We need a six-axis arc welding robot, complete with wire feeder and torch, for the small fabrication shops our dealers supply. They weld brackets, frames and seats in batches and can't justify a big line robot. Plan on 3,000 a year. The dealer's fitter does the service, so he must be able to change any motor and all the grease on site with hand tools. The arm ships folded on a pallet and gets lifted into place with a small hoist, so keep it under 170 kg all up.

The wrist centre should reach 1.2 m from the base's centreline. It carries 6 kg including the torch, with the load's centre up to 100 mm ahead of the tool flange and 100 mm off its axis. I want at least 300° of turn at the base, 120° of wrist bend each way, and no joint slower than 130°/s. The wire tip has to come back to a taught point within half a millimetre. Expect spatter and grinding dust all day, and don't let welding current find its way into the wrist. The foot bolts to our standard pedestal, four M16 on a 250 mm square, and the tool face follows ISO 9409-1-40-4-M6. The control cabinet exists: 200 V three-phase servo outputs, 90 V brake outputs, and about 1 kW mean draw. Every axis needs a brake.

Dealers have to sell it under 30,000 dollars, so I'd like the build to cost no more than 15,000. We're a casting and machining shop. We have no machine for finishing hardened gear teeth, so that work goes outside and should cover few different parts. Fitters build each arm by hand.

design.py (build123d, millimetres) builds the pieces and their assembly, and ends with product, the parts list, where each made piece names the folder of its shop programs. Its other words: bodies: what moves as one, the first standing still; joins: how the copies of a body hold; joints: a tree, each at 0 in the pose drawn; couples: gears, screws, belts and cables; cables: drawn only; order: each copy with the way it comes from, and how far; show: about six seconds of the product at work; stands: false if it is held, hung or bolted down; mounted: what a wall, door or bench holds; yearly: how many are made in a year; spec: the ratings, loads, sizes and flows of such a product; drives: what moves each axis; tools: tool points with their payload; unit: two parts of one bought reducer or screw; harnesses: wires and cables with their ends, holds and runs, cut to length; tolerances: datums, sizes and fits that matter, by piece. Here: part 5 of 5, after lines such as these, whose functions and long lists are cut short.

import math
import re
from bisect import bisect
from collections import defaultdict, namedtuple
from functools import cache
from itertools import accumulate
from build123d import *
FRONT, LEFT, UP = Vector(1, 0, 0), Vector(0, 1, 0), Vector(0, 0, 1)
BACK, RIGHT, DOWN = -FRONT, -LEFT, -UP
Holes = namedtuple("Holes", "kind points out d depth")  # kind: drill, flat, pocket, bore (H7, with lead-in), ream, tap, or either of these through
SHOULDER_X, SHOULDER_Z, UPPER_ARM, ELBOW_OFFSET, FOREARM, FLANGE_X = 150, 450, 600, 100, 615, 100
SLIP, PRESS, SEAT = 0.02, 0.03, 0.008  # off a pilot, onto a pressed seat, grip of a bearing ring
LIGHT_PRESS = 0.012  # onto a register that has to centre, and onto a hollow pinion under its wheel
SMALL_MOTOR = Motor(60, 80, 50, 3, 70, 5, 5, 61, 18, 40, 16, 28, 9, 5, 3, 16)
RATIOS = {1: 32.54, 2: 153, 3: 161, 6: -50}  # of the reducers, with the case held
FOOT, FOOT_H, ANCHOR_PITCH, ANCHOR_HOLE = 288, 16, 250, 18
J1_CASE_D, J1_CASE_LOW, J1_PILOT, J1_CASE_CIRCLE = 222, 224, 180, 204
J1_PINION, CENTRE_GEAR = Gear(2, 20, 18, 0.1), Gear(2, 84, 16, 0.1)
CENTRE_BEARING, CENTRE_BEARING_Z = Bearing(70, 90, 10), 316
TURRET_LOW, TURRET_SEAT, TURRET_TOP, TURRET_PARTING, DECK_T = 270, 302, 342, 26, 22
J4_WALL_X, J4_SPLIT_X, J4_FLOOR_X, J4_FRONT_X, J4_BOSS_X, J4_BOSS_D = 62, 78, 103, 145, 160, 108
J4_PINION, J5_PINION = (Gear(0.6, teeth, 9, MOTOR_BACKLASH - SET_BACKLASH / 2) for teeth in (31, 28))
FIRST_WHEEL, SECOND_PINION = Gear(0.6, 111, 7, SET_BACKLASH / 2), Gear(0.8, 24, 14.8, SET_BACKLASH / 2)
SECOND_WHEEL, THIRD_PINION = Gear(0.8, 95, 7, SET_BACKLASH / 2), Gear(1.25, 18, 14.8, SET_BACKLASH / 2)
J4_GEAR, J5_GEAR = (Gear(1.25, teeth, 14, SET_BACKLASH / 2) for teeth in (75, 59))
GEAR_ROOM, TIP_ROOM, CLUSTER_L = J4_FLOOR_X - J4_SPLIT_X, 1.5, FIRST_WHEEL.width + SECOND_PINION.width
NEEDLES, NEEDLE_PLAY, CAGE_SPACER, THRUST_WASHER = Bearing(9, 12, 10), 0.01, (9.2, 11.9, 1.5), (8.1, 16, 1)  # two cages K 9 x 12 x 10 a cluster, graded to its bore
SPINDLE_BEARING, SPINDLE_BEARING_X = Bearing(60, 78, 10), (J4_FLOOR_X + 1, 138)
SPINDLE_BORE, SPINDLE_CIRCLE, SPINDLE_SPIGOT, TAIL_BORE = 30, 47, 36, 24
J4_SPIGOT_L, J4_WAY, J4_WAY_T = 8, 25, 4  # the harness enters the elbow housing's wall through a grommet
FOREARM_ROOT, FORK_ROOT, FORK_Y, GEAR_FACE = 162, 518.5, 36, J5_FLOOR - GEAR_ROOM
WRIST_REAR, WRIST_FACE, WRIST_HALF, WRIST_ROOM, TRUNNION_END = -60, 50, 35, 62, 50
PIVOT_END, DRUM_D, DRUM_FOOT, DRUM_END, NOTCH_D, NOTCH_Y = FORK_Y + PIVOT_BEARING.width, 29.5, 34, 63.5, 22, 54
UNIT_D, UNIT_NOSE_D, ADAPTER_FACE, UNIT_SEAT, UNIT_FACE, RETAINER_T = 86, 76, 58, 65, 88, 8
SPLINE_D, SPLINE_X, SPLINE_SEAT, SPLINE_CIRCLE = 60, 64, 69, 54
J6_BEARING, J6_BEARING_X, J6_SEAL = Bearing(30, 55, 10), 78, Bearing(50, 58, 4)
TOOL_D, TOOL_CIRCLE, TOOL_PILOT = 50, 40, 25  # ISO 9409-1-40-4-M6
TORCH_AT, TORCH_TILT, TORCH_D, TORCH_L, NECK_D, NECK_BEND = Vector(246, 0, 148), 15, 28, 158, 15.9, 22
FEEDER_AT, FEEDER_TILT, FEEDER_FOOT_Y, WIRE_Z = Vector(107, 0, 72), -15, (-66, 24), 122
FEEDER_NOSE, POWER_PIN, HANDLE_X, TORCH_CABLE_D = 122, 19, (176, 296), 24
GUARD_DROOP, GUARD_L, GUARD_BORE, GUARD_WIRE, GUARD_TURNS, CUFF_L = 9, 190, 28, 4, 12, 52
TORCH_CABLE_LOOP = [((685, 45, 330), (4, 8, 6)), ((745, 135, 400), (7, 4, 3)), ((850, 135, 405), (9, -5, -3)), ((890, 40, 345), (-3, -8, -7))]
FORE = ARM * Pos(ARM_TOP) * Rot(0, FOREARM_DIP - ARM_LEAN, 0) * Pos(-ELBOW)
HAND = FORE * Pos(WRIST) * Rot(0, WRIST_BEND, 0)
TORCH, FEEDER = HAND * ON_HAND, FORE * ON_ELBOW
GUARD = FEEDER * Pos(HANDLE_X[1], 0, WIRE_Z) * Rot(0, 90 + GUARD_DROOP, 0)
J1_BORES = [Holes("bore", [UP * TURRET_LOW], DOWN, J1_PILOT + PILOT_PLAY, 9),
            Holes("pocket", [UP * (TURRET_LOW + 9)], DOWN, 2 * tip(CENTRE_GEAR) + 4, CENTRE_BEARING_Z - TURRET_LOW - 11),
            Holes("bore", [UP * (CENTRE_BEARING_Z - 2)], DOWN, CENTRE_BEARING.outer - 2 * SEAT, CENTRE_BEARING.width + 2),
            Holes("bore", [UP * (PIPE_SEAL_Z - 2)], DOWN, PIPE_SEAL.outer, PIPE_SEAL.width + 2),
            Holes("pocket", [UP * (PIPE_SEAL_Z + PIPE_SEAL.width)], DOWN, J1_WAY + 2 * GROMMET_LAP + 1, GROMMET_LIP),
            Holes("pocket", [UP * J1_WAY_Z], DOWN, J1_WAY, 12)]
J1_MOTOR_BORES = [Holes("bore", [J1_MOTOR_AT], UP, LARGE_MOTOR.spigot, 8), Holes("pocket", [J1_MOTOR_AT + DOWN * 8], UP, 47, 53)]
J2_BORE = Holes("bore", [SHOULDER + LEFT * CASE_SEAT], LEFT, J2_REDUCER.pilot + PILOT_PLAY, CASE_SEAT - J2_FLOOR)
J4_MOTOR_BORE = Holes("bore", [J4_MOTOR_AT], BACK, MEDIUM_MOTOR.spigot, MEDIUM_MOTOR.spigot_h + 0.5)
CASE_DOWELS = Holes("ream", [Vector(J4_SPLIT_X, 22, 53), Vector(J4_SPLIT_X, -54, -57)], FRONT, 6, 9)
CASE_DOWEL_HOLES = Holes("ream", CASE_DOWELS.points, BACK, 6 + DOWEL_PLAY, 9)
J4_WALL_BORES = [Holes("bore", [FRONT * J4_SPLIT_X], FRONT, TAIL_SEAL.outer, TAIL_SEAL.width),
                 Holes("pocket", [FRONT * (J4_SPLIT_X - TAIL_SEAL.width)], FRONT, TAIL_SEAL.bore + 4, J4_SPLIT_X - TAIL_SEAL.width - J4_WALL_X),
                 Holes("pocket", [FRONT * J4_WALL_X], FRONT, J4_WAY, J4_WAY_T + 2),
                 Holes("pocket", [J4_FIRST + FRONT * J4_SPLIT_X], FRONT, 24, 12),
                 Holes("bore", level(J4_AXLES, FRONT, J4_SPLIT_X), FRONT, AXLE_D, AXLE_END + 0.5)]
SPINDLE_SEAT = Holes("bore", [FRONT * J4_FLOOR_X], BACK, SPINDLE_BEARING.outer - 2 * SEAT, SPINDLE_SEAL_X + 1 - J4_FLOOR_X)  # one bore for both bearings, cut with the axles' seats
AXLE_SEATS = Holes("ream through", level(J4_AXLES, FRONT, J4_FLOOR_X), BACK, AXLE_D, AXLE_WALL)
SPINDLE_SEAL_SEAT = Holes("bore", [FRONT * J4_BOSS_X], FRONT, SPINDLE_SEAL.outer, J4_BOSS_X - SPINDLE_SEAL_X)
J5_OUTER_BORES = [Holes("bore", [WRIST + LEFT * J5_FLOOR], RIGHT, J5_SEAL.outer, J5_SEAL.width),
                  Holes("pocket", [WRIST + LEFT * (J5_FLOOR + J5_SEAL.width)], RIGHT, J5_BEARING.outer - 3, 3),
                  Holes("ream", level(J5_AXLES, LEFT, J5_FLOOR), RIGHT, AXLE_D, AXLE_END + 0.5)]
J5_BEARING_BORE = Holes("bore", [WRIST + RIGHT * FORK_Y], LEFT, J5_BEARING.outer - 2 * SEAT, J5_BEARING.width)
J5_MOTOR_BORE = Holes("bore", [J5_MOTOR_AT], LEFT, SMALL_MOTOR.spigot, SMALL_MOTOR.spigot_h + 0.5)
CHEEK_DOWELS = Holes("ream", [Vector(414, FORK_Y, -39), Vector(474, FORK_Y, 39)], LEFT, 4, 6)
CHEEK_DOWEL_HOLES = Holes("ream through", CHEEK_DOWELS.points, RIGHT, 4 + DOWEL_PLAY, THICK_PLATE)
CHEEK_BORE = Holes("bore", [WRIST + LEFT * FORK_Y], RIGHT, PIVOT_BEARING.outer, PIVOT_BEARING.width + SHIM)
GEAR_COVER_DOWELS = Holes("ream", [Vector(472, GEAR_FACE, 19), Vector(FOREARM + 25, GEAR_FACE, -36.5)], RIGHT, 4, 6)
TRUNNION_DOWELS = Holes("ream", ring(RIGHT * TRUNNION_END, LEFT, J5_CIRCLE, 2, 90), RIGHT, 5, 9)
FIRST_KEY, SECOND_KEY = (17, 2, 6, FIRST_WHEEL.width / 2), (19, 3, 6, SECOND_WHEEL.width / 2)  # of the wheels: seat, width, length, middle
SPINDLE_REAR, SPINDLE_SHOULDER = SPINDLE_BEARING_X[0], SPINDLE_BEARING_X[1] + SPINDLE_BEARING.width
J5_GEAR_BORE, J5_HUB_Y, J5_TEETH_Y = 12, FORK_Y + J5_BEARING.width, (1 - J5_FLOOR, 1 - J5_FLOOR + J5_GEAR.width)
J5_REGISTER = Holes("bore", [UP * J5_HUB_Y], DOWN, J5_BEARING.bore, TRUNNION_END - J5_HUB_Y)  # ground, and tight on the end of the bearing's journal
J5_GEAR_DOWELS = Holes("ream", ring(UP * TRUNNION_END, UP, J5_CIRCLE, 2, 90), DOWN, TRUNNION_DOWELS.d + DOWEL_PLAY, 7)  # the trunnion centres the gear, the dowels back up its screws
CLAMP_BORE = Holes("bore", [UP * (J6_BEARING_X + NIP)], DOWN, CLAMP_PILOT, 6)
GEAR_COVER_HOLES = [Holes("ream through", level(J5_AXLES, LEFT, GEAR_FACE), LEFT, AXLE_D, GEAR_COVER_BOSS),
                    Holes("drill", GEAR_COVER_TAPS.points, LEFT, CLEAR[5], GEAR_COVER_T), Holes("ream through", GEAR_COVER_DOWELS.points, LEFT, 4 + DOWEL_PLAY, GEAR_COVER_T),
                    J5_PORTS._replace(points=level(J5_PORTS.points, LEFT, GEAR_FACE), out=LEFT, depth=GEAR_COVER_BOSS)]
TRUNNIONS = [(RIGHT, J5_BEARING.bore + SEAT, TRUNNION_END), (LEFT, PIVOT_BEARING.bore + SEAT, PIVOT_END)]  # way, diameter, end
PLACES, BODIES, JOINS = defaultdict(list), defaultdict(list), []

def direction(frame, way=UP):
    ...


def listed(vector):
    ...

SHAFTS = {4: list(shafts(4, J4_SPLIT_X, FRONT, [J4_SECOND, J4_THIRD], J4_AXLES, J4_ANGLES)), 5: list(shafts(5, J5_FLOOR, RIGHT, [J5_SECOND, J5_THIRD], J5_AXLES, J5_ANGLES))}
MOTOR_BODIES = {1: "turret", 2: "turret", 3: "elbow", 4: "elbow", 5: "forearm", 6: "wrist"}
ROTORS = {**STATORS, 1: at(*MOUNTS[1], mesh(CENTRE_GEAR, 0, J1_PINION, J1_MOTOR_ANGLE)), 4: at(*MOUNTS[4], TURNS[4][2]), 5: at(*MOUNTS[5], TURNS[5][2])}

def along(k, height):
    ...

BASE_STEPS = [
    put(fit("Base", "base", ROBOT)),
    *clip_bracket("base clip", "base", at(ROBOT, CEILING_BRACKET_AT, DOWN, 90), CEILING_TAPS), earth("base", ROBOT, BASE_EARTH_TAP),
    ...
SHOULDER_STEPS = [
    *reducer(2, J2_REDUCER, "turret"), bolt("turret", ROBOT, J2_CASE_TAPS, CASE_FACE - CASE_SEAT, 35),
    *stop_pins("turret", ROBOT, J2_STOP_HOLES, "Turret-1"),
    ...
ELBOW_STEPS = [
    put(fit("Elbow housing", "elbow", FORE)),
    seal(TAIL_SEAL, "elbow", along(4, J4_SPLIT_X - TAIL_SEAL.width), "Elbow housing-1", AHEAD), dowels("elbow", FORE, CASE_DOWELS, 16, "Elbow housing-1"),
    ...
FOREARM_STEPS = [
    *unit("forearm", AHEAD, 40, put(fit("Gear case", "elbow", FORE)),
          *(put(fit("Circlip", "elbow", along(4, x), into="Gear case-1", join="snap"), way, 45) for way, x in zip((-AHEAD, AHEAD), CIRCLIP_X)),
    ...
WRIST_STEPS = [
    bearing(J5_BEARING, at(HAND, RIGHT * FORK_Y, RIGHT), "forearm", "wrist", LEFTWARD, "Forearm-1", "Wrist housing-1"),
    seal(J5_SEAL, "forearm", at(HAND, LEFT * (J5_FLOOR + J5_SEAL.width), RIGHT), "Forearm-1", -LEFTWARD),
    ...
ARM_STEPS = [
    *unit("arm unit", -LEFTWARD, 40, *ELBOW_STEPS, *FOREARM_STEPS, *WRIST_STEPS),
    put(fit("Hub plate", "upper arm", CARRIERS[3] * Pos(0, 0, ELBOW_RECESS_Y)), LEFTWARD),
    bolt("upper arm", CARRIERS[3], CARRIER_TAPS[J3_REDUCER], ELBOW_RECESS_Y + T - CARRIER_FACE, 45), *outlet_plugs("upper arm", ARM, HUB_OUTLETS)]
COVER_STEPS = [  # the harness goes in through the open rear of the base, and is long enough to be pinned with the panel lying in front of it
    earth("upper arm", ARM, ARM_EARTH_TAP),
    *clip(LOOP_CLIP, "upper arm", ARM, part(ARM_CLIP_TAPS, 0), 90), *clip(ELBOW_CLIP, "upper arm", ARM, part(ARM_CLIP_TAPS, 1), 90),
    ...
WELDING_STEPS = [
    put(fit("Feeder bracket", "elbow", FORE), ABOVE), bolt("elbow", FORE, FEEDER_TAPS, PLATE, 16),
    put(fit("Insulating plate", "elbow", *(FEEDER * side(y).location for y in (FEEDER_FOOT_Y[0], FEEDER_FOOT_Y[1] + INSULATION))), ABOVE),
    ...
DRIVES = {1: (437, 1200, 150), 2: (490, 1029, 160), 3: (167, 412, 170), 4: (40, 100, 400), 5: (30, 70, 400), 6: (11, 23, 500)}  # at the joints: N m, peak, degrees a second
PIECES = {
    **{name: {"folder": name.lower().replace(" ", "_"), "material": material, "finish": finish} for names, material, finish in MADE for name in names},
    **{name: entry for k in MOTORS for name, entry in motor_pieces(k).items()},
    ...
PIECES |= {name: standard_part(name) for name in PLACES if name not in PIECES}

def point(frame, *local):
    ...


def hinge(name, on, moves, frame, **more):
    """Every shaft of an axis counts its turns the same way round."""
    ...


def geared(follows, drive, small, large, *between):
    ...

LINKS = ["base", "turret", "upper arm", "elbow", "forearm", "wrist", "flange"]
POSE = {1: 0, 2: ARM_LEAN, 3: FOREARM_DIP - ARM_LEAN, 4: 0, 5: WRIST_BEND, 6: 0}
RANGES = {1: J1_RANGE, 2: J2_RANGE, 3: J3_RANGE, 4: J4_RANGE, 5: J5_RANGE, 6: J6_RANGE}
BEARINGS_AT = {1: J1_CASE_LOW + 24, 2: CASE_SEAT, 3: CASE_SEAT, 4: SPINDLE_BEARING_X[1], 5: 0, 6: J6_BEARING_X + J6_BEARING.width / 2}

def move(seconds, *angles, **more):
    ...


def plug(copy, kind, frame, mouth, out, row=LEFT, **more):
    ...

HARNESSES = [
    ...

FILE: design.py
    {"name": "Valve lead",  # a purge button in the torch plug opens the gas valve
     "ends": {"plug": plug("Torch plug-1", "lead", FEEDER, (HANDLE_X[0] + 9, 10, WIRE_Z - 20), (0, 0.3, -0.95), FRONT),
              "valve": plug("Gas valve-1", "lead", FEEDER, (272, -61, 47), DOWN)},
     "runs": [["plug", 250, *(point(FEEDER, *p) for p in ((186, -10, 40), (212, -40, -14), (256, -58, -20), (276, -61, 10))), "valve"]],
     "cables": [{"kind": "2x0.75 rubber cable", "d": 6.5, "from": "plug", "to": "valve", "cores": [["GAS+", "1", "1", "brown", 0.3], ["GAS-", "2", "2", "blue", 0.3]]}]}]


def held(*patterns, size="H7", position=0.03):
    return [{"at": listed(p - out * depth / 2), "d": d, "size": size, "position": position} for _, points, out, d, depth in patterns for p in points]


def drawing(datum, features):
    """A point on the face that a piece seats on, and the bores and journals that are held to size and place from it."""
    return {"general": "ISO 2768-mK", "datums": [listed(datum)], "features": features}


def register(d, height, size, position=0.01):
    """A bore or journal of a piece that is turned round z."""
    return {"at": [0, 0, height], "d": d, "size": size, "position": position}


K6 = [-0.013, 0.003]  # inside ISO 286 K6 for both 50 and 60
JOURNALS = [Holes("journal", [way * PIVOT_END], way, d, PIVOT_END - FORK_Y) for way, d, _ in TRUNNIONS]

TOLERANCES = {"Turret": drawing((0, J1_PILOT / 2 + 4, TURRET_LOW), held(J1_BORES[0], J2_BORE, size="JS8", position=0.1) + held(J1_BORES[2], J1_MOTOR_BORES[0], position=0.1)),
              "Elbow housing": drawing((J4_SPLIT_X, 0, 56), held(CASE_DOWELS, J4_WALL_BORES[-1]) + held(J4_MOTOR_BORE, position=0.05)),
              "Gear case": drawing((J4_SPLIT_X, 0, 56), held(CASE_DOWEL_HOLES, AXLE_SEATS) + held(SPINDLE_SEAL_SEAT, size="H8", position=0.1)
                                   + held(SPINDLE_SEAT._replace(points=[FRONT * x for x in SPINDLE_BEARING_X], depth=SPINDLE_BEARING.width), size="H6")),
              "Forearm": drawing((570, GEAR_FACE, 43), held(GEAR_COVER_DOWELS, CHEEK_DOWELS, J5_OUTER_BORES[-1], J5_BEARING_BORE) + held(J5_MOTOR_BORE, position=0.05)),
              "Gear cover": drawing((570, GEAR_FACE, 43), held(*GEAR_COVER_HOLES[::2])),
              "Fork cheek": drawing((430, FORK_Y, 39), held(CHEEK_DOWEL_HOLES, position=0.04) + held(CHEEK_BORE)),
              "J5 gear": drawing((J5_GEAR_BORE / 2 + 2, 0, TRUNNION_END), held(J5_REGISTER, size="JS5", position=0.01) + held(J5_GEAR_DOWELS, size="H9")),
              "Wrist housing": drawing((WRIST_FACE, 22, 38), held(*JOURNALS, size="js5", position=0.02) + held(TRUNNION_DOWELS)),
              "J4 gear": drawing((31, 0, SPINDLE_REAR), [register(SPINDLE_BORE + LIGHT_PRESS, SPINDLE_REAR + J4_SPIGOT_L / 2, "js5")]),
              "J4 spindle": drawing((28, 0, SPINDLE_REAR), [register(d, SPINDLE_REAR + J4_SPIGOT_L / 2, size) for d, size in ((SPINDLE_BORE, "JS5"), (SPINDLE_BEARING.bore + SEAT, "js5"))]),
              **{wheel: drawing((0, key[0], 0), [register(key[0], key[3], "JS5")]) for wheel, key in (("First wheel", FIRST_KEY), ("Second wheel", SECOND_KEY))},
              **{hub: drawing((0, key[0] / 2 - 1, 0), [register(key[0] + LIGHT_PRESS, key[3], "js5"), register(NEEDLES.outer, CLUSTER_L / 2, "H5")])
                 for hub, key in (("Second pinion", FIRST_KEY), ("Third pinion", SECOND_KEY))},
              "Motor adapter": drawing((0, 33, ADAPTER_FACE), [register(SMALL_MOTOR.spigot, WRIST_FACE + 3, K6, 0.012), register(SPLINE_D + LIGHT_PRESS, ADAPTER_FACE + 2, "js6")]),
              "Flange housing": drawing((0, 36, ADAPTER_FACE), [register(SPLINE_D, SPLINE_X, K6), register(J6_BEARING.outer, BEARINGS_AT[6], "H6")]),
              "Tool flange": drawing((17, 0, UNIT_FACE), [register(J6_BEARING.bore, BEARINGS_AT[6], "js5"), *held(CLAMP_BORE, size="H6", position=0.02)])}

product = {
    "name": "Six-axis arc welding robot",
    "yearly": 3000,
    "pieces": PIECES,
    "bodies": dict(BODIES),
    "joins": JOINS,
    "joints": [*(hinge(f"J{k}", LINKS[k - 1], LINKS[k], along(k, BEARINGS_AT[k]), range=[end - POSE[k] for end in RANGES[k]]) for k in POSE),
               *(hinge(f"J{k} rotor", body, f"J{k} rotor", ROTORS[k]) for k, body in MOTOR_BODIES.items()),
               *(hinge(shaft.body, MOTOR_BODIES[k], shaft.body, shaft.place * Pos(0, 0, CLUSTER_L / 2)) for k in SHAFTS for shaft in SHAFTS[k]),
               hinge("J1 centre gear", "turret", "J1 centre gear", along(1, CENTRE_BEARING_Z))],
    "couples": [{"follows": "J1 centre gear", "drive": "J1", "ratio": -RATIOS[1], "between": ["J1 sun gear-1", "J1 reducer carrier-1"], "unit": True},
                geared("J1 rotor", "J1 centre gear", J1_PINION, CENTRE_GEAR, "J1 pinion-1", "Centre gear-1"),
                {"follows": "J2 rotor", "drive": "J2", "ratio": RATIOS[2], "between": ["J2 input gear-1", "J2 reducer carrier-1"], "unit": True},
                {"follows": "J3 rotor", "drive": "J3", "ratio": -RATIOS[3], "between": ["J3 input gear-1", "J3 reducer carrier-1"], "unit": True},
                *(couple for n, k, gear, first in ((1, 4, J4_GEAR, J4_PINION), (2, 5, J5_GEAR, J5_PINION)) for couple in (
                    geared(f"J{k} third shaft", f"J{k}", THIRD_PINION, gear, f"Third pinion-{n}", f"J{k} gear-1"),
                    geared(f"J{k} second shaft", f"J{k} third shaft", SECOND_PINION, SECOND_WHEEL, f"Second pinion-{n}", f"Second wheel-{n}"),
                    geared(f"J{k} rotor", f"J{k} second shaft", first, FIRST_WHEEL, f"J{k} pinion-1", f"First wheel-{n}"))),
                {"follows": "J6 rotor", "drive": "J6", "ratio": RATIOS[6], "between": ["Wave generator-1", "Flexspline-1"], "unit": True}],
    "drives": [{"joint": f"J{k}", "by": [f"J{k} stator-1", f"J{k} rotor-1"], "rated": rated, "peak": peak, "speed": speed, "brake": True} for k, (rated, peak, speed) in DRIVES.items()],
    "tools": [{"on": "Tool flange-1", "at": point(HAND, FLANGE_X, 0, 0), "payload_kg": 6}],
    "cables": [{"d": TORCH_CABLE_D, "finish": "black rubber", "through": [
        ["elbow", point(GUARD, 0, 0, GUARD_L + CUFF_L), listed(direction(GUARD))],
        *(["elbow", point(FORE, *place), listed(direction(FORE, Vector(heading).normalized()))] for place, heading in TORCH_CABLE_LOOP),
        ["flange", point(TORCH, -TORCH_L, 0, 0), listed(direction(TORCH, FRONT))]]}],
    "harnesses": HARNESSES,
    "tolerances": TOLERANCES,
    "order": [*BASE_STEPS, *SHOULDER_STEPS, *ARM_STEPS, *COVER_STEPS, *WELDING_STEPS],
    "show": [move(1.2, 30, -20, 10, 0, 40, 0), move(1.2, 85, 25, 0, 25, 30, 30), move(2.4, -5, 35, -15, -25, 35, -30, steady=True),
             move(1.2, -85, -10, 0, -100, 85, 90), move(0.8, -20, -45, 45, 0, 48, 0), move(0.8, *POSE.values())],
    "stands": False,
    "mounted": ["Base-1"],
    "spec": {"grams": 149000, "volts": 200, "watts": 1000, "mates": [["Tool flange-1", f"PCD {TOOL_CIRCLE}"], ["Base-1", f"holes {ANCHOR_PITCH}"]]},  # 138 kg, and an estimated 11 kg of welding gear
}
